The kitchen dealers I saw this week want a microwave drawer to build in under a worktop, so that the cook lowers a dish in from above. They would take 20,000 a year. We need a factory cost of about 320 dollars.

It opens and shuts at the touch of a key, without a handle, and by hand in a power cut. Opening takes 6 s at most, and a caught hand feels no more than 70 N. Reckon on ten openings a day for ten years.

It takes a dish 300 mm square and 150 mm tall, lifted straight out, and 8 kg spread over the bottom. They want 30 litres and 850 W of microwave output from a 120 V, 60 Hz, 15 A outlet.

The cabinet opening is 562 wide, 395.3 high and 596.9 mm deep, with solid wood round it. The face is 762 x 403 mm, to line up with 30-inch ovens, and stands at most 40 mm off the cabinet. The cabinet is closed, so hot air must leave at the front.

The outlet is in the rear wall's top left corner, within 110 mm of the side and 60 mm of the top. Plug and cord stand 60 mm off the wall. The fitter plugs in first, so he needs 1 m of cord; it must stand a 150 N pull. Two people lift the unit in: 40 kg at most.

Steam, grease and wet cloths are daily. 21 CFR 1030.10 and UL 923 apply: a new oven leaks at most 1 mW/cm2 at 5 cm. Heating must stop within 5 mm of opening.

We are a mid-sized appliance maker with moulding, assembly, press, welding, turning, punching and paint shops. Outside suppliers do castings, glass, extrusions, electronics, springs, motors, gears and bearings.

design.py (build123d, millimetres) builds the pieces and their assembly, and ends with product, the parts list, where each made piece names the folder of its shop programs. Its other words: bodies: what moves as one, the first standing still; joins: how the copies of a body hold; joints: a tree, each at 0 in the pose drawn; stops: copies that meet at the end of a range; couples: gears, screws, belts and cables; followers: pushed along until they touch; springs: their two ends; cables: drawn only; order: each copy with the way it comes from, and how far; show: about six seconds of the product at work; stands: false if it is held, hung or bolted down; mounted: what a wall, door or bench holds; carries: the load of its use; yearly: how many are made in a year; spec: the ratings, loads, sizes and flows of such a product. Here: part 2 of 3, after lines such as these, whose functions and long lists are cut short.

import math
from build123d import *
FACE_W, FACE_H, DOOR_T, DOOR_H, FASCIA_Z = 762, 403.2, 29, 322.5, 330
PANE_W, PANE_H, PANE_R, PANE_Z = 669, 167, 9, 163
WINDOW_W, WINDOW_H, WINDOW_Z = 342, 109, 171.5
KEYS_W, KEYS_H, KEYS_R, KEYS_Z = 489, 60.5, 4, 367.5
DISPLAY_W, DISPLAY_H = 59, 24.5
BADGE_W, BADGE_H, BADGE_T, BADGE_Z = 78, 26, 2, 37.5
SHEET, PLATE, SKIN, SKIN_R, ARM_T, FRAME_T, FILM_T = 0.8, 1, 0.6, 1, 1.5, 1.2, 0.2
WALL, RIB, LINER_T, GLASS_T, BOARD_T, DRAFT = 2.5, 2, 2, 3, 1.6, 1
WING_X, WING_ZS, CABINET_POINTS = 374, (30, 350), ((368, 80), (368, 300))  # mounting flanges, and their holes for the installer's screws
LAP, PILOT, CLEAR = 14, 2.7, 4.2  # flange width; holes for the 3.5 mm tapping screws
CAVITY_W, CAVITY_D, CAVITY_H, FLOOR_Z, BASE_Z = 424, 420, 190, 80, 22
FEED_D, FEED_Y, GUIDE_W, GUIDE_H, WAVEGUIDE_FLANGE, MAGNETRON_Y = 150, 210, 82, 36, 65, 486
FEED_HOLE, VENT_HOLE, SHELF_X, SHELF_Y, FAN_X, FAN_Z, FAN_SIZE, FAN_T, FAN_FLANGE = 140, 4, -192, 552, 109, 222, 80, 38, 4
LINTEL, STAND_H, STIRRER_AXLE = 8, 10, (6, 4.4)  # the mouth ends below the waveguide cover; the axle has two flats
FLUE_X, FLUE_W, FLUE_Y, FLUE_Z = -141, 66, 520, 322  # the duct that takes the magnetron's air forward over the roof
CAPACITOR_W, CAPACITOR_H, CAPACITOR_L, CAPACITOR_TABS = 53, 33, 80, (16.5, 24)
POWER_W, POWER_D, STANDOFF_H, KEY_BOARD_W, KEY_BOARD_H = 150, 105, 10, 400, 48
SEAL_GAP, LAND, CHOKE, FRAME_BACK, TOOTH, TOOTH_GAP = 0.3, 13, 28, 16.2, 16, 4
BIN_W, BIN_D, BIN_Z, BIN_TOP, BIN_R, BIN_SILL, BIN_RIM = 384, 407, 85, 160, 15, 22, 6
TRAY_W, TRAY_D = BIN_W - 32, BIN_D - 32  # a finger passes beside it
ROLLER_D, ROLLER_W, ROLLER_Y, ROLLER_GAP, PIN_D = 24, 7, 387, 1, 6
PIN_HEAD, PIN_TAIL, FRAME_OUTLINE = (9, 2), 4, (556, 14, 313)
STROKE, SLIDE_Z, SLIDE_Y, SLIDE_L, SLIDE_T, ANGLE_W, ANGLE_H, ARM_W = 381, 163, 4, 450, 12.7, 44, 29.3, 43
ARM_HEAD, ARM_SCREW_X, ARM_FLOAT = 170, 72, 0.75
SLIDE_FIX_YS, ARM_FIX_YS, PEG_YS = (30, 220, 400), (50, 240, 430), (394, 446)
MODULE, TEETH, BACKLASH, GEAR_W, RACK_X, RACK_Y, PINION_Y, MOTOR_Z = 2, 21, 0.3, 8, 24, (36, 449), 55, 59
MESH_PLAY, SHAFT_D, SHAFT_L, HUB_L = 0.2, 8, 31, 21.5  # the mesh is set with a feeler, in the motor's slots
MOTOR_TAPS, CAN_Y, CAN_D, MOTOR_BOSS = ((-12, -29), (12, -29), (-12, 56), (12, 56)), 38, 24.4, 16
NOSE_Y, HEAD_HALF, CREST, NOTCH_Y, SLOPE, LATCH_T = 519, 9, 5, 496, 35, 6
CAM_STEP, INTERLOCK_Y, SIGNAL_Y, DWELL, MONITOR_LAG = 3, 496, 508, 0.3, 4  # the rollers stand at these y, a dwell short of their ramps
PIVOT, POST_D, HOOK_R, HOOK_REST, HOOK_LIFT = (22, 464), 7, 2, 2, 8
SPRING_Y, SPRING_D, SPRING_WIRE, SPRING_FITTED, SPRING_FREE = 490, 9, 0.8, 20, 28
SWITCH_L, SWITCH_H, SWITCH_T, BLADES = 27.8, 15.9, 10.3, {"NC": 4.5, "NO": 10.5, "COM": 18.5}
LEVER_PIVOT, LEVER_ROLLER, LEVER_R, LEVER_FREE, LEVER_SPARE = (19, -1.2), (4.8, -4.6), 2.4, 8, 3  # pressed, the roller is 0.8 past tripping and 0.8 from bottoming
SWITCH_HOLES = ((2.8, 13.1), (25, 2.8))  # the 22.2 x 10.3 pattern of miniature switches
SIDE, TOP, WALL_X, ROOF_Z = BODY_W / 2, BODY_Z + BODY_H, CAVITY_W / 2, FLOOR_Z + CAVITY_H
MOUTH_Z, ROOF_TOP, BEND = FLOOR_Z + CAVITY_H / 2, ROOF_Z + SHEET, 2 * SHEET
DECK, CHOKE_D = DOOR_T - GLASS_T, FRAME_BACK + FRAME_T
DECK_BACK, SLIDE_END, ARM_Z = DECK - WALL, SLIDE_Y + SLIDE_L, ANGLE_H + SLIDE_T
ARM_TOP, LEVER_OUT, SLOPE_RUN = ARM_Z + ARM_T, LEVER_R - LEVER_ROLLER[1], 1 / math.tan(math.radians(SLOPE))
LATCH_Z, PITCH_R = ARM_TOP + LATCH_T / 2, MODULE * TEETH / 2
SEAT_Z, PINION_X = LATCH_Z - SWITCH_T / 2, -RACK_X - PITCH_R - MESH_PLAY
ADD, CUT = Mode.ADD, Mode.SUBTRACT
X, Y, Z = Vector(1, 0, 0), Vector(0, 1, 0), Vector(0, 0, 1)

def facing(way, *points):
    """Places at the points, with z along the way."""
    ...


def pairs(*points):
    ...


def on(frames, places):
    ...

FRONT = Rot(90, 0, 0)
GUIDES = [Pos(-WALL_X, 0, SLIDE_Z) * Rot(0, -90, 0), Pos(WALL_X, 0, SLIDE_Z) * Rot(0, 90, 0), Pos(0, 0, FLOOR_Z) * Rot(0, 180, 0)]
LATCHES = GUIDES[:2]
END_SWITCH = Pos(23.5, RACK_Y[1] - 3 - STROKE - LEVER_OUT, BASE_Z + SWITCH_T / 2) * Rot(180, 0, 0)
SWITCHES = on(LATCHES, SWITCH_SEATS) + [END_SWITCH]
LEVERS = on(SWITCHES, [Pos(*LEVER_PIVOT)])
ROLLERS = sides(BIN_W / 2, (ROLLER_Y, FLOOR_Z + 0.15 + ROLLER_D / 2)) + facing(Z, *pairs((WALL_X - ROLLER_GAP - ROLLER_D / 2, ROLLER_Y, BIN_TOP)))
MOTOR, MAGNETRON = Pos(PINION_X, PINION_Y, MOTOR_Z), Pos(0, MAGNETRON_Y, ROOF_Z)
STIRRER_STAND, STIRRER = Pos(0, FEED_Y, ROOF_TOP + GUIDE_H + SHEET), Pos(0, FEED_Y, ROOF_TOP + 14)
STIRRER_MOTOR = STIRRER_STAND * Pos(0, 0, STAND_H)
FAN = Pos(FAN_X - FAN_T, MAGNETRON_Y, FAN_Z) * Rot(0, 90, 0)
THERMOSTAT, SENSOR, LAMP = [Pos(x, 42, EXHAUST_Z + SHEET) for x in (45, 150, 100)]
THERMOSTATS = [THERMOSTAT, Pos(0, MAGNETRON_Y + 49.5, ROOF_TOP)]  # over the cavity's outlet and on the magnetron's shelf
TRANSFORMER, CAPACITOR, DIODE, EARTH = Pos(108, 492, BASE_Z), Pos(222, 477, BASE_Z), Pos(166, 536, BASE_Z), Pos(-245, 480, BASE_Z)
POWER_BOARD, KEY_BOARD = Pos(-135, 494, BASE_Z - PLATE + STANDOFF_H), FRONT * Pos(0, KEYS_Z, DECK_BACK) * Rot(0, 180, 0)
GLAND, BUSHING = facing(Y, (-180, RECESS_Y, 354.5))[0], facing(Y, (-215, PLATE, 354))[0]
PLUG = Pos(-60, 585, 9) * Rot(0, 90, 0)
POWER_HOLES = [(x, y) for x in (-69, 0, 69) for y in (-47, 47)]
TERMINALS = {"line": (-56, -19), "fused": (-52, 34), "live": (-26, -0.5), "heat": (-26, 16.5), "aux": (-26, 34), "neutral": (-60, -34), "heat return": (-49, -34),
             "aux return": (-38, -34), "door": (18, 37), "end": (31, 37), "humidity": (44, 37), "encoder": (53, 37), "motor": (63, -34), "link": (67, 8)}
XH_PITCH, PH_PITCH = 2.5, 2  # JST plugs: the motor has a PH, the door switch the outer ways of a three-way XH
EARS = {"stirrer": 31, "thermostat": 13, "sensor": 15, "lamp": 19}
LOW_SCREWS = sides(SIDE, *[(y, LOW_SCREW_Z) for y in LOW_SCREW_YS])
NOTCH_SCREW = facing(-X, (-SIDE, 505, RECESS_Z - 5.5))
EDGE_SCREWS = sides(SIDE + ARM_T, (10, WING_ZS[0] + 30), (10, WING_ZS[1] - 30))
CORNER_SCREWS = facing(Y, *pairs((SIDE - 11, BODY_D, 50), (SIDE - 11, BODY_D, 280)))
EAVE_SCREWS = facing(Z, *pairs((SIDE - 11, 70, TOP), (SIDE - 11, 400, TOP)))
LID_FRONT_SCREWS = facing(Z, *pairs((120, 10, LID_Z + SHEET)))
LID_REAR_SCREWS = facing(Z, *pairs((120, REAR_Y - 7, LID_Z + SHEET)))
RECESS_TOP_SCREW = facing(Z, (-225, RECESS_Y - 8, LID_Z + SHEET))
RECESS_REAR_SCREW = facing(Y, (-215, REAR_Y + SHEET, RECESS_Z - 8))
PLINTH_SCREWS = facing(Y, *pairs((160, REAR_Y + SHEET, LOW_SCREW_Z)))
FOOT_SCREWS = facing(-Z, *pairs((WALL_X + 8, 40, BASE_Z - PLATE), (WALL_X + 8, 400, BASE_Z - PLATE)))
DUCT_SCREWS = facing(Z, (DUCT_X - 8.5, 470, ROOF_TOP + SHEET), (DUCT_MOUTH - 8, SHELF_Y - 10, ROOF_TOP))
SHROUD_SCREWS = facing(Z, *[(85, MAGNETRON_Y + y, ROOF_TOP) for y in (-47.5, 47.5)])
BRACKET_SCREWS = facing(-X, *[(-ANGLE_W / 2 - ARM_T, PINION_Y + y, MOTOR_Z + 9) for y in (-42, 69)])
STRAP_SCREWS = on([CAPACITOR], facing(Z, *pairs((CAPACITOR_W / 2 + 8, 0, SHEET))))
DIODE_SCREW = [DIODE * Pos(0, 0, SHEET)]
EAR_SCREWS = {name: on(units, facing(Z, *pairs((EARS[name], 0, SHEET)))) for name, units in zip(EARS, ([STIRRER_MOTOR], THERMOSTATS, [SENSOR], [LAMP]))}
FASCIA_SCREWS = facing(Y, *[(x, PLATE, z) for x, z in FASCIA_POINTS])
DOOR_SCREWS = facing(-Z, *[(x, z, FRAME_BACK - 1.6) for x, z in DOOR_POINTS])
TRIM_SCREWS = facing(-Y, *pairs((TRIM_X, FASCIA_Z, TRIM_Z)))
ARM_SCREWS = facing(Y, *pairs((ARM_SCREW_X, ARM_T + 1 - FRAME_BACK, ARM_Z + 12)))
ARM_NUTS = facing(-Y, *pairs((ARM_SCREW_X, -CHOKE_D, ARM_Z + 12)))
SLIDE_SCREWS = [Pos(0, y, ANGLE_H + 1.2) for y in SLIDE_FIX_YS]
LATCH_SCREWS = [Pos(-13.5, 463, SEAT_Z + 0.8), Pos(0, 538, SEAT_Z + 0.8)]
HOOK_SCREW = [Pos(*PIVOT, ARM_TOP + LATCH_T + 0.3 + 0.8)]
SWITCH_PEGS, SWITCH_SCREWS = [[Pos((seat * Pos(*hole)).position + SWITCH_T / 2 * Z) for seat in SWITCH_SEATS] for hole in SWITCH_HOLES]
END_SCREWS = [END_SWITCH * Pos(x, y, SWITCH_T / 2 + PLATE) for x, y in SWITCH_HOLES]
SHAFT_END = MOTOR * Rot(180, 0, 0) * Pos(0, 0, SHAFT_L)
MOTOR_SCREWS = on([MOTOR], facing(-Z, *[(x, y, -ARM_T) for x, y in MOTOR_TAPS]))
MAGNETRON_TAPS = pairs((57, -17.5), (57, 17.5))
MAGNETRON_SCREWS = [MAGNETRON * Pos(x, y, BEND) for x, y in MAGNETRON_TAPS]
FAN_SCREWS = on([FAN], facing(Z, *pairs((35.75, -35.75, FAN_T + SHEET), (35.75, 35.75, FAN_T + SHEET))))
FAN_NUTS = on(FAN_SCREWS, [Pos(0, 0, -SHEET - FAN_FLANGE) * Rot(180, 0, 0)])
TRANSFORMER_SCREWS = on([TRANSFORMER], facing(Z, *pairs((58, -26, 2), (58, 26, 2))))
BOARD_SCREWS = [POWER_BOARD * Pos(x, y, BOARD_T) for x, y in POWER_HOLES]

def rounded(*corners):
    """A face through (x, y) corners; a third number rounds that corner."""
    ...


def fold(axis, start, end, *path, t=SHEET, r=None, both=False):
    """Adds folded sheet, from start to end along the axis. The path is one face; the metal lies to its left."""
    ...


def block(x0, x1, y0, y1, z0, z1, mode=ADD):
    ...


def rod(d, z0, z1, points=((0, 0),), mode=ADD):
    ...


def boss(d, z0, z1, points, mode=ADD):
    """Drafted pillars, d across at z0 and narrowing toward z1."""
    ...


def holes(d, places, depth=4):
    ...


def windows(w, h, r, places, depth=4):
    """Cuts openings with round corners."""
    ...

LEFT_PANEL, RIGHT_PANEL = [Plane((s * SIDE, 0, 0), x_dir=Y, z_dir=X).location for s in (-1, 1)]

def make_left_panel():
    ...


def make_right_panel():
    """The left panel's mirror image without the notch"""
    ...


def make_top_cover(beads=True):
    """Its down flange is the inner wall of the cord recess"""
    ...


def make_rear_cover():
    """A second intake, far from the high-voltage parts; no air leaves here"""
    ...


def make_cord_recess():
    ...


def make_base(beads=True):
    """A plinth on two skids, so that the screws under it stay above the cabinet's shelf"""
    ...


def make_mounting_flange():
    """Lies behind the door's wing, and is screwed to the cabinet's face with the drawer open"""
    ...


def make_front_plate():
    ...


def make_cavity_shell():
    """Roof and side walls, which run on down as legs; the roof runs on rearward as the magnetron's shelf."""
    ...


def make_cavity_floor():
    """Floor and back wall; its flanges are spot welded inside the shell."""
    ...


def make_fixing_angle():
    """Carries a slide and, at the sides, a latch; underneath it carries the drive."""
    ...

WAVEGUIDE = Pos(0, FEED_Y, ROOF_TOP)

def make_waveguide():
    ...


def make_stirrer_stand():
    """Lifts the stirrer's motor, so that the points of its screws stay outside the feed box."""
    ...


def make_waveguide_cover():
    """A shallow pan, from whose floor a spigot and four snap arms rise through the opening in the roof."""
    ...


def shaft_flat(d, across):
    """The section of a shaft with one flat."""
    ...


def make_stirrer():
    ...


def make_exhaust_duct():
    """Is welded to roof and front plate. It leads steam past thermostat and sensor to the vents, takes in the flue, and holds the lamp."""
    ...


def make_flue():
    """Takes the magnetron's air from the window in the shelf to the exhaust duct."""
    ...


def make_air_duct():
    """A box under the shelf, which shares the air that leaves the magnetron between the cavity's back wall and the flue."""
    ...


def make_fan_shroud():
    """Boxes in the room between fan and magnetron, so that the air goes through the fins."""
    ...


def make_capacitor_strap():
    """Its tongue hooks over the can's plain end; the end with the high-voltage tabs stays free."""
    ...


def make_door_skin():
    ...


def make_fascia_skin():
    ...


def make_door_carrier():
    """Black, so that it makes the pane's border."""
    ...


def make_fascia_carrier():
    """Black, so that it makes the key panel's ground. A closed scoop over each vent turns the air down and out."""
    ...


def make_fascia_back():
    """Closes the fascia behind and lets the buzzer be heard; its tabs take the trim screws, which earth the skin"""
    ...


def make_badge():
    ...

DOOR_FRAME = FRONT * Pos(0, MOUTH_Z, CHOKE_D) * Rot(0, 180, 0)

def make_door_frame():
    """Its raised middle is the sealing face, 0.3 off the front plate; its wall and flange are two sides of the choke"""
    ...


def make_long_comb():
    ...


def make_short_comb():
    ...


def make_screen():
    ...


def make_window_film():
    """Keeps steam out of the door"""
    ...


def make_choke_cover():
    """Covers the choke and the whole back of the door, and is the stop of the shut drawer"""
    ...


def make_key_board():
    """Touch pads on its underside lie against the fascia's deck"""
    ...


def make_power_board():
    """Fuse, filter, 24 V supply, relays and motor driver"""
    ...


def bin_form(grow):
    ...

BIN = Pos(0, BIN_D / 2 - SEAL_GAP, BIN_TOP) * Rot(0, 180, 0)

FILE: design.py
def make_bin():
    """A seamless drawn tub. Its front is cut down below the window to a sill, which is spot welded to the door frame."""
    with BuildPart() as tub:
        add(bin_form(SHEET))
        add(bin_form(0), mode=CUT)
        x, y, sill = BIN_W / 2 + BIN_RIM, BIN_D / 2, BIN_TOP - BIN_Z - BIN_SILL
        ear, pin = ROLLERS[3].position.X + 5.5, ROLLER_Y - BIN.position.Y
        with BuildSketch():
            half = [(x, -y - 1), (x, pin - 20, 10), (ear, pin - 10, 10), (ear, pin + 8, 8), (x - 10, y + 3.5, 12)]
            add(rounded(*half, *[(-u, *rest) for u, *rest in half[::-1]]))
        extrude(amount=BIN_TOP, mode=Mode.INTERSECT)
        with BuildSketch(Plane.YZ):
            add(rounded((-y - 2, sill), (22 - y, sill, 10), (45 - y, -1), (-y - 2, -1)))
        extrude(amount=BIN_W, both=True, mode=CUT)
        holes(PIN_TAIL + 0.1, on([BIN.inverse()], ROLLERS), 2)
    return tub.part

def make_roller():
    with BuildPart() as roller:
        with BuildSketch(Plane.XZ):
            bore, r = PIN_D / 2 + 0.15, ROLLER_D / 2
            half = [(bore + 0.04, 3.5), (bore + 2, 3.5), (bore + 2.2, 1.2), (r - 2.2, 1.2), (r - 2, 3), (r - 0.1, 3)]
            add(rounded((bore, 0), *half, (r, 0), *[(x, -z) for x, z in half[::-1]]))
        revolve(axis=Axis.Z)
    return roller.part


def make_roller_pin(staked=True):
    with BuildPart() as pin:
        with BuildSketch(Plane.XZ):
            (d, h), top, r, t = PIN_HEAD, ROLLER_W + 0.5, PIN_D / 2, PIN_TAIL / 2
            tail = [(t, -SHEET), (r, -SHEET), (r, -SHEET - 1.2), (0, -SHEET - 1.2)] if staked else [(t, -SHEET - 2.7), (0, -SHEET - 2.7)]
            add(rounded((0, top + h), (d / 2, top + h, 0.2), (d / 2, top, 0.2), (r, top), (r, 0), (t, 0), *tail))
        revolve(axis=Axis.Z)
    return pin.part


def make_arm():
    """Joins the door frame to the moving member of a slide. Its long head keeps the door upright, and its wide holes let it follow the slide."""
    with BuildPart() as arm:
        x = ARM_W / 2 - ARM_T
        fold("X", -ARM_HEAD / 2, ARM_HEAD / 2, (-FRAME_BACK, ARM_Z + 20), (-FRAME_BACK, ARM_Z), (-LINER_T - 1, ARM_Z), t=ARM_T)
        block(ARM_T - x, x - ARM_T, -LINER_T - 1, 0, ARM_Z, ARM_TOP)
        fold("Y", 0, SLIDE_END, (-x, ARM_Z - 9), (-x, ARM_Z), (x, ARM_Z), (x, ARM_Z - 9), t=ARM_T)
        holes(4 + 2 * ARM_FLOAT, ARM_SCREWS)
        rod(4.5, ARM_Z, ARM_TOP, [(0, y) for y in ARM_FIX_YS], CUT)
        rod(4.2, ARM_Z, ARM_TOP, [(0, y) for y in PEG_YS], CUT)
    return arm.part


def make_rack():
    """The wall across its rear end presses the switch of the open position."""
    with BuildPart() as rack:
        front, rear = RACK_Y
        root, tip, pitch, lean = RACK_X - 1.25 * MODULE, RACK_X + MODULE, math.pi * MODULE, math.tan(math.radians(20))
        half = pitch / 4 - BACKLASH / 4
        flanks = [(x, PINION_Y + (k + 0.5) * pitch + s * (half + (RACK_X - x) * lean)) for k in range(-3, 62) for x, s in ((root, -1), (tip, -1), (tip, 1), (root, 1))]
        with BuildSketch(Plane.XY.offset(ARM_TOP)):
            add(rounded((root - 1.6, front), (root, front), *flanks, (root, rear), (root - 1.6, rear)))
        extrude(amount=GEAR_W)
        with BuildSketch(Plane.XY.offset(ARM_TOP)):
            add(rounded((-8, front, 3), (root, front), (root, rear), (-31, rear), (-31, rear - 3), (-8, rear - 3, 3)))
        extrude(amount=3)
        with BuildSketch(Plane.XY.offset(ARM_TOP + 3)):
            add(rounded((root - 1, front), (root - 1.8, front), (root - 1.8, rear), (root - 1, rear)))
        extrude(amount=GEAR_W - 3, taper=DRAFT)
        with BuildSketch(Plane.XY.offset(ARM_TOP + 3)):
            add(rounded((-31, rear - 3), (root - 1.2, rear - 3), (root - 1.2, rear), (-31, rear)))
        extrude(amount=9, taper=DRAFT)
        rod(4.5, ARM_TOP, ARM_TOP + 3, [(0, ARM_FIX_YS[2])], CUT)
        windows(4.5, 7, 2, [Pos(0, y, ARM_TOP) for y in ARM_FIX_YS[:2]])  # slots, as it grows more than the steel
    return rack.part


def make_pinion():
    """Involute teeth of 20 degrees; the flat of the motor's 8 mm D shaft turns it, and a screw in the shaft's end keeps it on."""
    base, root, tip = PITCH_R * math.cos(math.radians(20)), PITCH_R - 1.25 * MODULE, PITCH_R + MODULE
    involute = lambda r: math.tan(a := math.acos(min(base / r, 1))) - a
    half = lambda r: math.degrees((math.pi * MODULE - BACKLASH) / 4 / PITCH_R + involute(PITCH_R) - involute(r))
    with BuildPart() as pinion:
        with BuildSketch():
            with BuildLine():
                for k in range(TEETH):
                    at = lambda r, s, k=k: Vector(r, 0).rotate(Axis.Z, 360 * k / TEETH + s * half(r))
                    for s in (-1, 1):
                        Line(at(root, s), at(base, s))
                        ThreePointArc(at(base, s), at(PITCH_R, s), at(tip, s))
                    Line(at(tip, -1), at(tip, 1))
                    Line(at(root, 1), at(root, -1, k + 1))
            make_face()
        extrude(amount=GEAR_W)
        boss(2 * root - 4.5, GEAR_W, 3, [(0, 0)], CUT)
        boss(SHAFT_D + 5.5, 3, HUB_L, [(0, 0)])
        with BuildSketch(Plane.XY.offset(HUB_L / 2)):
            add(shaft_flat(SHAFT_D + 0.05, SHAFT_D - 0.95))
        extrude(amount=HUB_L / 2, both=True, taper=-DRAFT / 2, mode=CUT)
    return pinion.part


def make_motor_bracket():
    """Hangs the drive on the angle that guides the rack; the motor slides in its slots to set the mesh."""
    with BuildPart() as bracket:
        x, z = -ANGLE_W / 2, MOTOR_Z - ARM_T
        fold("Y", PINION_Y - 49, PINION_Y + 76, (PINION_X - 24, z), (x, z), (x, MOTOR_Z + 17), t=ARM_T)
        holes(MOTOR_BOSS + 4, [MOTOR])
        holes(CAN_D + 4, [MOTOR * Pos(0, CAN_Y)])
        windows(6.4, 3.4, 1.5, [MOTOR * Pos(x, y) for x, y in MOTOR_TAPS])
        holes(CLEAR, BRACKET_SCREWS)
    return bracket.part


def make_nut_plate():
    """Clamps the end switch on the base."""
    with BuildPart() as plate:
        add(Pos(SWITCH_L / 2, SWITCH_H / 2) * slab(SWITCH_L, SWITCH_H, 2, PLATE))
        rod(2.2, 0, PLATE, SWITCH_HOLES, CUT)
    return plate.part


def latch_head(lag):
    """A long ramp lifts the hook, and the slope behind the crest holds the door shut. Two steps on the other flank work the switches.

    A step frees its switch after 2 mm of opening; the second holds on for the lag.
    """
    with BuildPart() as head:
        x, front = HEAD_HALF, PEG_YS[0] - 6
        steps = [((k + e) * CAM_STEP - x, y + DWELL + e * CAM_STEP * SLOPE_RUN) for k, y in enumerate((INTERLOCK_Y, SIGNAL_Y + lag)) for e in (0, 1)]
        crest = [(x + CREST, NOTCH_Y + CREST * SLOPE_RUN + y) for y in (0, 2)]
        outline = rounded((-x, front), (x, front), (x, NOTCH_Y), *crest, (x, NOSE_Y), (2 * CAM_STEP - x, NOSE_Y), *steps[::-1])
        with BuildSketch(Plane.XY.offset(ARM_TOP)):
            add(outline)
        extrude(amount=LATCH_T, taper=DRAFT)
        with BuildSketch(Plane.XY.offset(ARM_TOP + 3)):
            add(outline)
            offset(amount=-WALL)
        extrude(amount=LATCH_T, mode=CUT)
        rod(4, ARM_TOP - 1.3, ARM_TOP, [(0, y) for y in PEG_YS])
        rod(4.5, ARM_TOP, ARM_TOP + 3, [(0, ARM_FIX_YS[2])], CUT)
    return head.part


def make_left_latch_head():
    """The door switch trips with the interlocks, after the hook has passed the crest."""
    return latch_head(0)


def make_right_latch_head():
    """The monitor closes after the interlocks have opened."""
    return latch_head(MONITOR_LAG)

def make_latch_hook():
    """Its round tooth lies halfway down the head's slope."""
    with BuildPart() as hook:
        away, seat = Vector(HOOK_R, 0).rotate(Axis.Z, -SLOPE), SPRING_Y - PIVOT[1]
        x, y = HEAD_HALF + CREST / 2 + away.X - PIVOT[0], NOTCH_Y + CREST / 2 * SLOPE_RUN + away.Y - PIVOT[1]
        with BuildSketch():
            Circle(6.5)
            add(rounded((-4, 0), (0, 0), (0, y + HOOK_R), (x, y + HOOK_R), (x, y - HOOK_R), (-4, y - HOOK_R)))
            with Locations((x, y)):
                Circle(HOOK_R)
            with Locations((0, seat)):
                Rectangle(10, 4, align=(Align.MIN, Align.CENTER))  # spring guide
            Rectangle(16, 4, align=(Align.MIN, Align.CENTER))  # tail between the stops
        extrude(amount=LATCH_T, taper=DRAFT)
        rod(POST_D + 0.3, 0, LATCH_T, mode=CUT)
    return hook.part


def make_latch_bracket():
    """Carries the hook, its spring and stops, and two switches; its wide slots set the switches both ways."""
    with BuildPart() as bracket:
        (x, y), under, wall = PIVOT, SEAT_Z - WALL, PIVOT[0] + SPRING_FITTED
        screws, switches, pegs = [[(p.position.X, p.position.Y) for p in places] for places in (LATCH_SCREWS, SWITCH_SCREWS, SWITCH_PEGS)]
        stops = [(x + 13, y + s * (4 / math.cos(math.radians(a)) + 13 * math.tan(math.radians(a)) - 0.07)) for s, a in ((1, HOOK_REST), (-1, HOOK_LIFT))]
        with BuildSketch(Plane.XY.offset(under)):
            add(rounded((-33, SLIDE_END + 2, 3), (wall + 4, SLIDE_END + 2, 3), (wall + 4, 505, 3), (8, 546, 3), (-8, 546, 3), (-33, 534, 3)))
        extrude(amount=WALL)
        with BuildSketch(Plane.XY.offset(under)), Locations(*screws):
            SlotOverall(11.6, 9.8, rotation=90)
        extrude(amount=ANGLE_H - under, taper=DRAFT)
        boss(4, under, ANGLE_H, [(15, 500)])
        boss(6, under, under - 4, switches)
        rod(11, SEAT_Z, ARM_TOP, [PIVOT])
        rod(POST_D, ARM_TOP, ARM_TOP + LATCH_T + 0.3, [PIVOT])
        boss(4, SEAT_Z, LATCH_Z + 1, stops)
        rod(2.9, SEAT_Z, SEAT_Z + 3, pegs)
        with BuildSketch(Plane.XY.offset(SEAT_Z)), Locations((wall, SPRING_Y)):
            Rectangle(4.4, SPRING_D + 4.4)
            with Locations((-3, 0)):
                Rectangle(6, SPRING_D + 4.4)
                Rectangle(6, SPRING_D + 0.4, mode=CUT)
        extrude(amount=10, taper=DRAFT)
        with BuildSketch(Plane.XY.offset(ANGLE_H)), Locations(*screws):
            SlotOverall(7.2, 5.4, rotation=90)
        extrude(amount=SEAT_Z - ANGLE_H, taper=DRAFT, mode=CUT)
        rod(2.3, ANGLE_H, SEAT_Z, switches, CUT)
        rod(2.8, under, ARM_TOP + LATCH_T + 1, [PIVOT], CUT)
        boss(7, under, ARM_TOP - 2, [PIVOT], CUT)
    return bracket.part


def make_latch_spring():
    with BuildPart() as spring:
        rod(SPRING_D, 0, SPRING_FITTED)
        rod(SPRING_D - 2 * SPRING_WIRE, 0, SPRING_FITTED, mode=CUT)
    return spring.part


# ---------------------------------------------------------------- bought parts: their outsides and mountings
def slab(w, h, r, t):
    with BuildPart() as glass:
        with BuildSketch():
            RectangleRounded(w, h, r)
        extrude(amount=t)
    return glass.part


def make_pane():
    return slab(PANE_W - 2, PANE_H - 2, PANE_R - 1, GLASS_T)


def make_key_glass():
    return slab(KEYS_W - 2, KEYS_H - 2, KEYS_R - 1, GLASS_T)


def make_display():
    return slab(DISPLAY_W - 1, DISPLAY_H - 1, 0.5, WALL - 0.2)


def make_tray():
    with BuildPart() as tray:
        add(Pos(0, 0, 4) * slab(TRAY_W, TRAY_D, 24, 9))
        add(Pos(0, 0, 7.5) * slab(TRAY_W - 12, TRAY_D - 12, 18, 9), mode=CUT)
        rod(20, 0, 4, pairs((150, -160), (150, 160)))
    return tray.part


def make_slide_rail():
    with BuildPart() as rail:
        block(-17.5, 17.5, SLIDE_Y, SLIDE_END, 0, 10)
        block(-12, 12, SLIDE_Y, SLIDE_END, 1.2, 10, CUT)
        block(-15, 15, SLIDE_Y, SLIDE_END, 4.95, 7.95, CUT)
        block(6, 11, SLIDE_END - STROKE - 20, SLIDE_END - STROKE - 10, 1.2, 4.5)
        rod(CLEAR, 0, 1.2, [(0, y) for y in SLIDE_FIX_YS], CUT)
    return rail.part


def make_slide_runner():
    with BuildPart() as runner:
        block(-11.8, 11.8, SLIDE_Y, SLIDE_END, 5, SLIDE_T)
        block(-14.95, 14.95, SLIDE_Y, SLIDE_END, 5, 7.9)
        block(6, 11, SLIDE_END - 10, SLIDE_END, 2, 5)
        rod(9, 5, SLIDE_T, [(0, y) for y in SLIDE_FIX_YS], CUT)
        rod(4, 5, SLIDE_T, [(0, y) for y in ARM_FIX_YS], CUT)
    return runner.part


def tabs(x, y, z):
    """Two upright 6.3 mm push-on terminals."""
    for s in (-1, 1):
        block(s * x - 0.4, s * x + 0.4, y - 3.15, y + 3.15, z, z + 8)


def make_switch():
    with BuildPart() as switch:
        block(0, SWITCH_L, 0, SWITCH_H, -SWITCH_T / 2, SWITCH_T / 2)
        rod(3, -3.5, 3.5, [LEVER_PIVOT])
        block(0, SWITCH_L, -4, 0, -2.25, 2.25, CUT)
        rod(1, -3.5, 3.5, [LEVER_PIVOT])
        for y in BLADES.values():
            block(20, SWITCH_L + 8, y - 0.4, y + 0.4, -3.15, 3.15)
        block(20, 20.8, SWITCH_H, BLADES["COM"], -3.15, 3.15)
        rod(3.1, -6, 6, SWITCH_HOLES, CUT)
    return switch.part


def make_switch_lever():
    """About its pivot, with its roller"""
    with BuildPart() as lever:
        roller = Vector(LEVER_ROLLER) - Vector(LEVER_PIVOT)
        with BuildSketch():
            SlotCenterPoint(roller / 2, roller, 0.8)
            Circle(1)
            with Locations(roller):
                Circle(LEVER_R)
            Circle(0.55, mode=CUT)
        extrude(amount=2.15, both=True)
    return lever.part


def make_gear_motor():
    """A flat case of spur gears, with the motor beside the output shaft: a hand on the drawer turns it, and its encoder tells the controller."""
    with BuildPart() as motor:
        add(Pos(0, 13.5) * slab(38, 95, 6, 14))
        rod(CAN_D, -31, 0, [(0, CAN_Y)])
        rod(MOTOR_BOSS, HUB_L - SHAFT_L + 1, 0)
        block(-25, -19, 36, 52, 4, 10)  # six-way socket
        rod(SHAFT_D + 0.1, -SHAFT_L, 12, mode=CUT)
        rod(3, 0, 7, MOTOR_TAPS, CUT)
    return motor.part


def make_motor_shaft():
    with BuildPart() as shaft:
        rod(SHAFT_D, HUB_L - SHAFT_L, 12)
        with BuildSketch():
            add(shaft_flat(SHAFT_D, SHAFT_D - 1))
        extrude(amount=-SHAFT_L)
        rod(4, -SHAFT_L, 10 - SHAFT_L, mode=CUT)
    return shaft.part


def eared(name, d, above, inside=0, below=0):
    """A round unit with two screw ears and two terminals."""
    with BuildPart() as unit:
        with BuildSketch():
            SlotCenterToCenter(2 * EARS[name], 9)
        extrude(amount=SHEET)
        rod(d, 0, above)
        if below:
            rod(inside, -below, 0)
        tabs(5, 0, above)
        rod(CLEAR, 0, SHEET, pairs((EARS[name], 0)), CUT)
    return unit.part


def make_thermostat():
    return eared("thermostat", 16, 10)


def make_sensor():
    return eared("sensor", 19, 5, 16, 10)


def make_lamp():
    return eared("lamp", 27, 12, 22, 45)


def make_stirrer_motor():
    with BuildPart() as motor:
        add(eared("stirrer", 50, 18))
        rod(7.1, 0, 10, mode=CUT)
    return motor.part


def make_stirrer_shaft():
    """Of low-loss plastic, with no metal in the field: the blade snaps over its split end."""
    d, across = STIRRER_AXLE
    with BuildPart() as shaft:
        with BuildSketch(Plane.XZ):
            add(rounded((0, -3), (d / 2 - 0.4, -3), (d / 2 + 0.4, -0.5), (d / 2 + 0.4, 0), (d / 2, 0), (d / 2, SHEET), (0, SHEET)))
        revolve(axis=Axis.Z)
        block(-d, d, -across / 2, across / 2, -3, SHEET, Mode.INTERSECT)
        rod(7, SHEET, 10 + STIRRER_MOTOR.position.Z - STIRRER.position.Z)
        block(-1, 1, -d, d, -3, 15, CUT)
    return shaft.part


def make_magnetron():
    with BuildPart() as tube:
        block(-40, 40, -46.5, 46.5, -55, 0)
        block(-40, 40, -45, 45, -53.5, -3, CUT)
        block(-62, 62, -24, 24, -3, 0)
        for z in range(-38, -17, 4):
            block(-38, 38, -45, 45, z - 0.3, z + 0.3)
        rod(38, -54, -2)
        rod(56, -53.5, -41)
        rod(56, -15, -3)
        rod(30.8, 0, 1.5)
        rod(14, 0, 29)
        block(-36, 36, -36, 36, -90, -55)
        block(-12, 12, 36, 44, -80, -64)
        for x in (-5, 5):
            block(x - 0.4, x + 0.4, 44, 52, -75, -69)
        rod(7, -6, -3, MAGNETRON_TAPS)
        rod(4, -6, 0, MAGNETRON_TAPS, CUT)
    return tube.part


def make_fan():
    with BuildPart() as fan:
        add([Pos(0, 0, z) * slab(FAN_SIZE, FAN_SIZE, 4, FAN_FLANGE) for z in (0, FAN_T - FAN_FLANGE)])
        rod(FAN_SIZE - 0.4, 0, FAN_T)
        rod(FAN_SIZE - 3, 0, FAN_T, mode=CUT)
        block(-39, 39, -2, 2, 0, 3)
        block(-2, 2, -39, 39, 0, 3)
        rod(30, 0, 3)
        rod(8, 3, 18)
        for y in (-6, 6):
            block(39, 48, y - 0.4, y + 0.4, 17, 23)
        holes(4.4, on([FAN.inverse()], FAN_SCREWS), FAN_T + 1)  # the 71.5 mm square of 80 mm fans
    return fan.part


def make_fan_rotor():
    with BuildPart() as rotor:
        rod(32, 4, FAN_T - 3)
        with PolarLocations(25, 7), Locations((0, 0, FAN_T / 2)):
            Box(22, 28, 1.2, rotation=(55, 0, 0))
        rod(8.1, 4, 18, mode=CUT)
    return rotor.part


def make_transformer():
    with BuildPart() as core:
        block(-64, 64, -34, 34, 0, 2)
        block(-52.5, 52.5, -32, 32, 2, 90)
        for z in (20, 48):
            add(Pos(0, 0, z) * slab(68, 106, 16, 24))
        tabs(12, -44, 72)  # primary
        tabs(8, 44, 72)  # filament
        block(-0.4, 0.4, 41, 47, 72, 80)  # high voltage
        holes(4.8, on([TRANSFORMER.inverse()], TRANSFORMER_SCREWS))
    return core.part


def make_capacitor():
    with BuildPart() as can:
        with BuildSketch(Plane.XZ), Locations((0, CAPACITOR_H / 2)):
            SlotOverall(CAPACITOR_W, CAPACITOR_H)
        extrude(amount=CAPACITOR_L / 2, both=True)
        fillet(can.faces().filter_by(Plane.XZ).edges(), 1.5)
        for x in (-11, 11):
            for z in CAPACITOR_TABS:
                block(x - 3.15, x + 3.15, CAPACITOR_L / 2, 49, z - 0.4, z + 0.4)
    return can.part


def make_ring_terminal():
    with BuildPart() as lug:
        rod(9, 0, SHEET)
        block(0, 16, -2, 2, 0, SHEET)
        block(8, 16, -2, 2, 0, 4)
        rod(4.3, 0, SHEET, mode=CUT)
    return lug.part


def make_diode():
    """Hangs in free air between its earth lug and an insulated receptacle on the capacitor's tab."""
    x, y, z = (DIODE.inverse() * CAPACITOR * Pos(-11, CAPACITOR_L / 2, CAPACITOR_TABS[1])).position
    with BuildPart() as diode:
        add(make_ring_terminal())
        block(13, 14.2, -0.6, 0.6, 4, z)
        block(13, 16, -0.6, 0.6, z - 0.6, z + 0.6)
        block(16, 38, -3.5, 3.5, z - 3.5, z + 3.5)
        block(38, x, -1.5, 1.5, z - 1.5, z + 1.5)
        block(x - 4.5, x + 4.5, y + 1, 2, z - 2.5, z + 2.5)
        block(x - 3.15, x + 3.15, y, y + 9, z - 0.4, z + 0.4, CUT)
    return diode.part


def make_plug():
    """NEMA 5-15P: blades 12.7 apart."""
    with BuildPart() as plug:
        add(Pos(-3, 0, 0) * slab(24, 26, 6, 34))
        for y in (-6.35, 6.35):
            block(-1.2, 5.2, y - 0.75, y + 0.75, 34, 50)
        rod(4.75, 34, 55, [(-9.9, 0)])
    return plug.part


def ring(outer, inner, z0, z1):
    with BuildPart() as tube:
        rod(outer, z0, z1)
        rod(inner, z0, z1, mode=CUT)
    return tube.part


def make_bushing():
    with BuildPart() as bushing:
        with BuildSketch(Plane.XZ):
            add(rounded((4, 2), (10, 2), (10, 0), (8, 0), (8, -PLATE - SHEET), (9, -PLATE - SHEET), (7.5, -5), (4, -5)))
        revolve(axis=Axis.Z)
    return bushing.part


def hexagon(across, height, bore):
    with BuildPart() as nut:
        with BuildSketch():
            RegularPolygon(across / 2, 6, major_radius=False)
            Circle(bore / 2, mode=CUT)
        extrude(amount=height)
    return nut.part


def make_gland():
    with BuildPart() as gland:
        add(hexagon(19, 3.5, 9))
        add(ring(16, 9, -8, 0))
        add(ring(15.2, 9, 3.5, 25))
        add(Pos(0, 0, 5.5) * hexagon(19, 14.5, 9))
    return gland.part


def screw(d, length, point=True):
    """A pan-head screw with a cross recess."""
    r, head, high = d / 2, (0.95 if point else 0.94) * d, 0.8 * d
    with BuildPart() as pan:
        with BuildSketch(Plane.XZ):
            tip = [(r, 0.8 * d - length), (0.1 * d, -length)] if point else [(r, -length)]
            add(rounded((0, high), (head, high, 0.4 * d), (head, 0), (r, 0), *tip, (0, -length)))
        revolve(axis=Axis.Z)
        block(-r, r, -0.4, 0.4, high / 2, high, CUT)
        block(-0.4, 0.4, -r, r, high / 2, high, CUT)
    return pan.part


# Each screw's standard, size and places
FASTENERS = {
    "Panel screw": ("TAPPING", 3.5, 9.5, LOW_SCREWS + NOTCH_SCREW + EDGE_SCREWS + CORNER_SCREWS + EAVE_SCREWS),
    "Top screw": ("TAPPING", 3.5, 9.5, LID_FRONT_SCREWS + LID_REAR_SCREWS + RECESS_TOP_SCREW),
    "Rear screw": ("TAPPING", 3.5, 9.5, PLINTH_SCREWS + RECESS_REAR_SCREW),
    "Foot screw": ("TAPPING", 3.5, 9.5, FOOT_SCREWS),
    "Roof screw": ("TAPPING", 3.5, 9.5, DUCT_SCREWS + SHROUD_SCREWS + sum(EAR_SCREWS.values(), [])),
    "Base screw": ("TAPPING", 3.5, 9.5, STRAP_SCREWS + DIODE_SCREW),
    "Bracket screw": ("TAPPING", 3.5, 9.5, BRACKET_SCREWS),
    "Fascia screw": ("TAPPING", 3.5, 13, FASCIA_SCREWS),
    "Door screw": ("TAPPING", 3.5, 13, on([FRONT], DOOR_SCREWS)),
    "Trim screw": ("TAPPING", 2.9, 9.5, on([FRONT], TRIM_SCREWS)),
    "Slide screw": ("TAPPING", 3.5, 9.5, on(GUIDES, SLIDE_SCREWS)),
    "Latch screw": ("TAPPING", 3.5, 19, on(LATCHES, LATCH_SCREWS)),
    "Hook screw": ("TAPPING", 3.5, 9.5, on(LATCHES, HOOK_SCREW)),
    "Switch screw": ("TAPPING", 2.9, 16, on(LATCHES, SWITCH_SCREWS)),
    "End switch screw": ("TAPPING", 2.9, 16, END_SCREWS),
    "Transformer screw": ("TAPPING", 4.2, 13, TRANSFORMER_SCREWS),
    "Arm screw": ("ISO7045", 4, 8, on(GUIDES, ARM_SCREWS)),
    "Fan screw": ("ISO7045", 4, 12, FAN_SCREWS),
    "Runner screw": ("ISO7045", 4, 8, on(LATCHES, [Pos(0, y, ARM_TOP) for y in ARM_FIX_YS[:2]])),
    "Rack screw": ("ISO7045", 4, 10, on(GUIDES[2:], [Pos(0, y, ARM_TOP + 3) for y in ARM_FIX_YS])),
    "Head screw": ("ISO7045", 4, 10, on(LATCHES, [Pos(0, ARM_FIX_YS[2], ARM_TOP + 3)])),
    "Pinion screw": ("ISO7045", 4, 8, [SHAFT_END * Pos(0, 0, 1)]),  # has a thread-locking patch
    "Magnetron screw": ("ISO7045", 4, 8, MAGNETRON_SCREWS),
    "Earth screw": ("ISO7045", 4, 8, [EARTH * Pos(0, 0, SHEET)]),
    "Motor screw": ("ISO7045", 3, 6, MOTOR_SCREWS),
    "Board screw": ("ISO7045", 3, 6, BOARD_SCREWS),
}


def copies(shape, places):
    return [place * shape for place in places]


def screws(name):
    standard, d, length, places = FASTENERS[name]
    return copies(screw(d, length, standard == "TAPPING"), places)


if __name__ == "__main__":
    edges = [FRONT * Pos(0, MOUTH_Z) * Rot(0, 0, a) * Pos(0, (CAVITY_W if a % 180 else CAVITY_H) / 2) for a in (0, 180, 90, 270)]
    assembly = Compound(children=[
        Location() * make_cavity_shell(),  # Cavity shell-1
        Location() * make_cavity_floor(),  # Cavity floor-1
        Location() * make_front_plate(),  # Front plate-1
        *copies(make_fixing_angle(), GUIDES),  # Fixing angle
        WAVEGUIDE * make_waveguide(),  # Waveguide-1
        Pos(0, FEED_Y, ROOF_Z) * Rot(180, 0, 0) * make_waveguide_cover(),  # Waveguide cover-1
        Location() * make_exhaust_duct(),  # Exhaust duct-1
        Pos(FLUE_X, 0) * make_flue(),  # Flue-1
        STIRRER_STAND * make_stirrer_stand(),  # Stirrer stand-1
        Location() * make_air_duct(),  # Air duct-1
        Location() * make_fan_shroud(),  # Fan shroud-1
        Location() * make_base(),  # Base-1
        LEFT_PANEL * make_left_panel(),  # Left panel-1
        RIGHT_PANEL * make_right_panel(),  # Right panel-1

        *copies(make_mounting_flange(), [Location(), Pos(0, 0, sum(WING_ZS)) * Rot(0, 180, 0)]),  # Mounting flange
        Location() * make_top_cover(),  # Top cover-1
        Location() * make_rear_cover(),  # Rear cover-1
        Location() * make_cord_recess(),  # Cord recess-1
        FRONT * make_fascia_skin(),  # Fascia skin-1
        FRONT * make_fascia_carrier(),  # Fascia carrier-1
        FRONT * make_fascia_back(),  # Fascia back-1
        FRONT * Pos(0, KEYS_Z, DECK) * make_key_glass(),  # Key glass-1
        FRONT * Pos(0, KEYS_Z, DECK_BACK) * make_display(),  # Display-1
        KEY_BOARD * make_key_board(),  # Key board-1
        FRONT * make_door_skin(),  # Door skin-1
        FRONT * make_door_carrier(),  # Door carrier-1
        FRONT * Pos(0, PANE_Z, DECK) * make_pane(),  # Pane-1
        FRONT * Pos(0, BADGE_Z, DOOR_T) * make_badge(),  # Badge-1
        DOOR_FRAME * make_door_frame(),  # Door frame-1
        *copies(make_long_comb(), edges[:2]),  # Long comb
        *copies(make_short_comb(), edges[2:]),  # Short comb
        FRONT * Pos(0, WINDOW_Z, SEAL_GAP + FRAME_T) * make_screen(),  # Screen-1
        FRONT * Pos(0, WINDOW_Z, SEAL_GAP - FILM_T) * make_window_film(),  # Window film-1
        FRONT * make_choke_cover(),  # Choke cover-1
        BIN * make_bin(),  # Bin-1
        Pos(0, BIN.position.Y, BIN_Z + SHEET) * make_tray(),  # Tray-1
        *copies(make_roller(), on(ROLLERS, [Pos(0, 0, ROLLER_W / 2 + 0.25)])),  # Roller
        *copies(make_roller_pin(), ROLLERS),  # Roller pin
        *copies(make_arm(), GUIDES),  # Arm
        *copies(ring(12, 4.3, -1, 0), on(GUIDES, ARM_SCREWS)),  # Arm washer
        *copies(ring(7.9, 4, 0, 2) + ring(5.4, 4, -0.9, 0), on(GUIDES, ARM_NUTS)),  # Arm nut
        *copies(make_slide_rail(), on(GUIDES, [Pos(0, 0, ANGLE_H)])),  # Slide rail
        *copies(make_slide_runner(), on(GUIDES, [Pos(0, 0, ANGLE_H)])),  # Slide runner
        GUIDES[2] * make_rack(),  # Rack-1
        MOTOR * Pos(0, 0, -SHAFT_L) * make_pinion(),  # Pinion-1
        SHAFT_END * ring(12, 4.3, 0, 1),  # Pinion washer-1
        Location() * make_motor_bracket(),  # Motor bracket-1
        MOTOR * make_gear_motor(),  # Gear motor-1
        MOTOR * make_motor_shaft(),  # Motor shaft-1
        LATCHES[0] * make_left_latch_head(),  # Left latch head-1
        LATCHES[1] * make_right_latch_head(),  # Right latch head-1
        *copies(make_latch_bracket(), LATCHES),  # Latch bracket
        *copies(make_latch_hook(), on(LATCHES, [Pos(*PIVOT, ARM_TOP)])),  # Latch hook
        *copies(make_latch_spring(), on(LATCHES, facing(X, (PIVOT[0], SPRING_Y, LATCH_Z)))),  # Latch spring
        *copies(ring(9, 4.3, 0, 0.8), on(LATCHES, [HOOK_SCREW[0] * Pos(0, 0, -0.8)])),  # Hook washer
        *copies(ring(9, 4.3, 0, 0.8), on(LATCHES, on(LATCH_SCREWS, [Pos(0, 0, -0.8)]))),  # Latch washer
        END_SWITCH * Pos(0, 0, -SWITCH_T / 2 - PLATE) * make_nut_plate(),  # Nut plate-1
        *copies(make_switch(), SWITCHES),  # Switch
        *copies(make_switch_lever(), LEVERS[:4] + [LEVERS[4] * Rot(0, 0, LEVER_FREE)]),  # Switch lever
        MAGNETRON * make_magnetron(),  # Magnetron-1
        STIRRER_MOTOR * make_stirrer_motor(),  # Stirrer motor-1
        STIRRER * make_stirrer_shaft(),  # Stirrer shaft-1
        STIRRER * make_stirrer(),  # Stirrer-1
        FAN * make_fan(),  # Fan-1
        FAN * make_fan_rotor(),  # Fan rotor-1
        *copies(hexagon(7, 3.2, 4) + ring(6.6, 4, 3.2, 5), FAN_NUTS),  # Fan nut
        *copies(make_thermostat(), THERMOSTATS),  # Thermostat
        SENSOR * make_sensor(),  # Humidity sensor-1
        LAMP * make_lamp(),  # Lamp-1
        TRANSFORMER * make_transformer(),  # Transformer-1
        CAPACITOR * make_capacitor(),  # Capacitor-1
        CAPACITOR * make_capacitor_strap(),  # Capacitor strap-1
        DIODE * make_diode(),  # Diode-1
        POWER_BOARD * make_power_board(),  # Power board-1
        *copies(ring(4.2, 3, 0, STANDOFF_H), [POWER_BOARD * Pos(x, y, -STANDOFF_H) for x, y in POWER_HOLES]),  # Standoff
        EARTH * make_ring_terminal(),  # Earth terminal-1
        EARTH * Pos(0, 0, -PLATE - 0.5) * ring(8, 4.3, 0, 0.5),  # Lock washer-1
        EARTH * Pos(0, 0, -PLATE - 0.5 - 3.2) * hexagon(7, 3.2, 4),  # Earth nut-1
        GLAND * make_gland(),  # Cord gland-1
        GLAND * Pos(0, 0, -SHEET - 8) * hexagon(24, 8, 16),  # Gland nut-1
        BUSHING * make_bushing(),  # Grommet-1
        PLUG * make_plug(),  # Plug-1
        *screws("Panel screw"),  # Panel screw
        *screws("Top screw"),  # Top screw
        *screws("Rear screw"),  # Rear screw
        *screws("Foot screw"),  # Foot screw
        *screws("Roof screw"),  # Roof screw
        *screws("Base screw"),  # Base screw
        *screws("Bracket screw"),  # Bracket screw
        *screws("Fascia screw"),  # Fascia screw
        *screws("Door screw"),  # Door screw
        *screws("Trim screw"),  # Trim screw
        *screws("Arm screw"),  # Arm screw
        *screws("Slide screw"),  # Slide screw
        *screws("Latch screw"),  # Latch screw
        *screws("Hook screw"),  # Hook screw
        *screws("Switch screw"),  # Switch screw
        *screws("End switch screw"),  # End switch screw
        *screws("Fan screw"),  # Fan screw
        *screws("Transformer screw"),  # Transformer screw
        *screws("Runner screw"),  # Runner screw
        *screws("Rack screw"),  # Rack screw
        *screws("Head screw"),  # Head screw
        *screws("Pinion screw"),  # Pinion screw
        *screws("Magnetron screw"),  # Magnetron screw
        *screws("Earth screw"),  # Earth screw
        *screws("Motor screw"),  # Motor screw
        *screws("Board screw"),  # Board screw
    ])


def named(piece, *numbers):
    """Copies of a piece by number; of a screw, all if none is given."""
    return [f"{piece}-{n}" for n in numbers or range(1, len(FASTENERS[piece][3]) + 1)]


def spot(place, x=0, y=0, z=0):
    return [round(v, 3) for v in (place * Pos(x, y, z)).position]


def way(place, v=Z):
    return [round(c, 6) for c in (place * Pos(v)).position - place.position]


def put(copy, origin, travel, **more):
    return {"put": [copy] if isinstance(copy, str) else copy, "from": list(origin), "travel": travel, **more}


def drive(name, *numbers):
    """Steps that put screws in, one for each side that they come from."""
    steps = {}
    for copy in named(name, *numbers):
        steps.setdefault(tuple(way(FASTENERS[name][3][int(copy.split("-")[1]) - 1])), []).append(copy)
    return [put(group, origin, 30) for origin, group in steps.items()]


def made(name, material, finish):
    return {"folder": name.lower().replace(" ", "_"), "material": material, "finish": finish}


def bought(what, finish, grams, *threads, **more):
    return {"bought": what, "finish": finish, "grams": grams, "threads": list(threads), **more}


def thread(d, pitch, start, length):
    return {"male": False, "d": d, "pitch": pitch, "from": list(start), "to": list(Vector(start) + length * Z)}


GALVANISED, PAINTED, STAINLESS = ("galvanised steel DX51D", "zinc steel"), ("steel DC01", "light grey paint"), ("stainless steel 430", "stainless steel")
MADE = {
    **dict.fromkeys(["Cavity shell", "Cavity floor", "Front plate", "Fixing angle", "Waveguide", "Stirrer stand", "Exhaust duct", "Flue"], PAINTED),
    **dict.fromkeys(["Base", "Left panel", "Right panel", "Top cover", "Rear cover", "Cord recess", "Air duct", "Fascia back", "Arm", "Motor bracket", "Capacitor strap"], GALVANISED),
    **dict.fromkeys(["Door frame", "Long comb", "Short comb", "Bin", "Screen"], ("steel DC01", "grey paint")),
    **dict.fromkeys(["Mounting flange", "Nut plate", "Fan shroud"], GALVANISED),
    **dict.fromkeys(["Left latch head", "Right latch head"], ("acetal (POM)", "white plastic")),
    "Door skin": STAINLESS, "Fascia skin": STAINLESS, "Badge": ("aluminium 5052-H32", "chrome"), "Stirrer": ("aluminium 5052-H32", "aluminium"),
    "Door carrier": ("ABS V0", "black plastic"), "Fascia carrier": ("PC-ABS V0", "black plastic"), "Choke cover": ("PP", "black plastic"),
    "Waveguide cover": ("PP", "white plastic"), "Window film": ("PET", "clear"), "Roller": ("PP", "white plastic"), "Roller pin": ("stainless steel 304", "stainless steel"),
    "Rack": ("acetal (POM)", "white plastic"), "Pinion": ("PA6", "ivory plastic"), "Latch hook": ("PA6", "ivory plastic"),
    "Latch bracket": ("PBT-GF30 V0", "grey plastic"), "Latch spring": ("spring steel", "steel"), "Key board": ("FR4", "green plastic"), "Power board": ("FR4", "green plastic"),
}
SLIDE, SWITCH = "three-member ball-bearing slide 35 x 12.7 x 450, travel 381", "miniature changeover snap switch with roller lever, 125 V 16 A"
GEAR_MOTOR = "flat spur gear motor with Hall encoder, back-drivable, 24 V 0.6 A, 45 rpm, 1.5 N m, 8 mm D shaft with M4 end"
SLOW_MOTOR = "synchronous stirrer motor 120 V 2.1 W, 30 rpm, PPS shaft with snap end"
BLOWER = "EC axial fan 80 x 38, 120 V 12 W, 1.8 m3/min, 130 Pa"
PIECES = {
    **{name: made(name, *stuff) for name, stuff in MADE.items()},
    **{name: {"bought": f"{kind} {'' if kind == 'TAPPING' else 'M'}{d}x{length}"} for name, (kind, d, length, _) in FASTENERS.items()},
    "Pane": bought("tempered glass 667 x 165 x 3", "clear", 825, material="glass"),
    "Key glass": bought("tempered glass 487 x 58.5 x 3", "clear", 215, material="glass"),
    "Tray": bought(f"glass-ceramic tray {TRAY_W} x {TRAY_D}", "white", 1250, material="glass"),
    "Display": bought("LCD module 58 x 23.5, 5 V, I2C", "dark grey plastic", 10),
    "Slide rail": bought(SLIDE, "zinc steel", 260, material="steel"),
    "Slide runner": bought(SLIDE, "zinc steel", 200, *[thread(4, 0.7, (0, y, 5), SLIDE_T - 5) for y in ARM_FIX_YS], material="steel"),
    "Gear motor": bought(GEAR_MOTOR, "zinc steel", 210, *[thread(3, 0.5, (x, y, 0), 7) for x, y in MOTOR_TAPS]),
    "Motor shaft": bought(GEAR_MOTOR, "steel", 15, thread(4, 0.7, (0, 0, -SHAFT_L), 9), material="steel"),
    "Stirrer motor": bought(SLOW_MOTOR, "zinc steel", 90), "Stirrer shaft": bought(SLOW_MOTOR, "ivory plastic", 3, material="PPS-GF40"),
    "Fan": bought(BLOWER, "black plastic", 220, material="PBT-GF30"), "Fan rotor": bought(BLOWER, "black plastic", 40),
    "Switch": bought(SWITCH, "black plastic", 7), "Switch lever": bought(SWITCH, "steel", 0.5),
    "Magnetron": bought("magnetron 2450 MHz, 950 W output", "zinc steel", 850, *[thread(4, 0.7, (x, y, -6), 6) for x, y in MAGNETRON_TAPS]),
    "Transformer": bought("high-voltage transformer 120 V to 2300 V and 3.3 V", "dark grey paint", 4300),
    "Capacitor": bought("capacitor 1 uF 2100 V with bleed resistor", "aluminium", 160),
    "Diode": bought("diode 12 kV 350 mA with ring terminal and 6.3 mm receptacle", "black plastic", 6),
    "Thermostat": bought("thermal cut-out 125 V 16 A, 110 C", "black plastic", 8),
    "Humidity sensor": bought("humidity sensor 5 V", "aluminium", 10),
    "Lamp": bought("LED oven lamp 120 V 2 W with holder", "white plastic", 25),
    "Earth terminal": bought("ring terminal M4 for the earth wire", "brass", 1, material="brass"),
    "Lock washer": bought("toothed lock washer DIN 6797 M4", "zinc steel", 0.2, material="spring steel"),
    "Grommet": bought("split grommet for a 16 mm hole", "black rubber", 2, material="rubber"),
    "Plug": bought("mains plug NEMA 5-15P, 125 V 15 A", "black plastic", 40),
    **dict.fromkeys(["Pinion washer", "Arm washer"], bought("large washer ISO 7093 M4", "zinc steel", 0.8, material="steel")),
    "Hook washer": {"bought": "ISO7089 M4"}, "Latch washer": {"bought": "ISO7089 M4"}, "Arm nut": {"bought": "CLINCH M4"}, "Fan nut": {"bought": "ISO10511 M4"}, "Standoff": {"bought": "STANDOFF M3x10"},
    "Earth nut": {"bought": "ISO4032 M4"}, "Cord gland": {"bought": "GLAND M16"}, "Gland nut": {"bought": "ISO4035 M16x1.5"},
}
PIECES["Roller pin"]["set"] = True

OPEN_ANGLE, ROLL_ANGLE = math.degrees(STROKE / PITCH_R), math.degrees(2 * STROKE / ROLLER_D)
COMBS, HEADS = named("Long comb", 1, 2) + named("Short comb", 1, 2), ["Left latch head-1", "Right latch head-1"]
ARM_WASHERS, CLINCH_NUTS = named("Arm washer", *range(1, 7)), named("Arm nut", *range(1, 7))
DRAWER = ["Door skin-1", "Door carrier-1", "Pane-1", "Badge-1", "Door frame-1", "Screen-1", "Window film-1", "Choke cover-1", "Bin-1", "Tray-1", "Rack-1", *COMBS,
          *named("Roller pin", 1, 2, 3, 4), *named("Arm", 1, 2, 3), *named("Slide runner", 1, 2, 3), *HEADS, *ARM_WASHERS, *CLINCH_NUTS,
          *[copy for name in ("Door screw", "Arm screw", "Runner screw", "Rack screw", "Head screw") for copy in named(name)]]


def latch_steps(n):
    out = way(LATCHES[n - 1])
    return [put(f"Latch bracket-{n}", out, 80), put(named("Latch washer", 2 * n - 1, 2 * n), out, 30), *drive("Latch screw", 2 * n - 1, 2 * n),
            *[put([f"Switch-{k}", f"Switch lever-{k}"], out, 60) for k in (2 * n - 1, 2 * n)], *drive("Switch screw", 2 * n - 1, 2 * n),
            put(HEADS[n - 1], out, 60), *drive("Head screw", n),
            {"group": f"hook {n}", "steps": [{"put": [f"Latch hook-{n}"]}, put(f"Latch spring-{n}", way(LATCHES[n - 1], X), 30)]}, put(f"@hook {n}", out, 60),
            put(f"Hook washer-{n}", out, 30), *drive("Hook screw", n)]


def wire(d, colour, *points):
    """A lead of the harness through the points."""
    p = [Vector(point) for point in points]
    ways = [((b - a).normalized() + (c - b).normalized()).normalized() for a, b, c in zip(p, p[1:], p[2:])]
    ways = [(p[1] - p[0]).normalized(), *ways, (p[-1] - p[-2]).normalized()]
    return {"d": d, "finish": f"{colour} plastic", "through": [["case", list(a), list(b)] for a, b in zip(p, ways)]}


def lead(place, point, out):
    """A terminal's tip, and a point clear of it."""
    return [spot(place, *point), spot(place, *(Vector(point) + out))]


def pad(name, pin=0, pitch=XH_PITCH):
    x, y = TERMINALS[name]
    return lead(POWER_BOARD, (x + pitch * pin, y, BOARD_T), 45 * Z)


def blade(n, name):
    """A switch's terminal and, at a latch, the way from it round the fixing angle."""
    tip, clear = lead(SWITCHES[n - 1], (SWITCH_L + 8, BLADES[name], 0), 5 * X)
    return [tip, clear, *[spot(LATCHES[(n - 1) // 2], x, clear[1] - 2, z) for x, z in ((-52, LATCH_Z - 4), (-57, 0)) if n < 5]]


def riser(k):
    """Lane k of the bundle that climbs from the power board to the roof."""
    return [(-192 - 2.5 * k, 470, 170), (-194 - 2.5 * k, 442, 280), (-194 - 2.5 * k, 380, 300)]
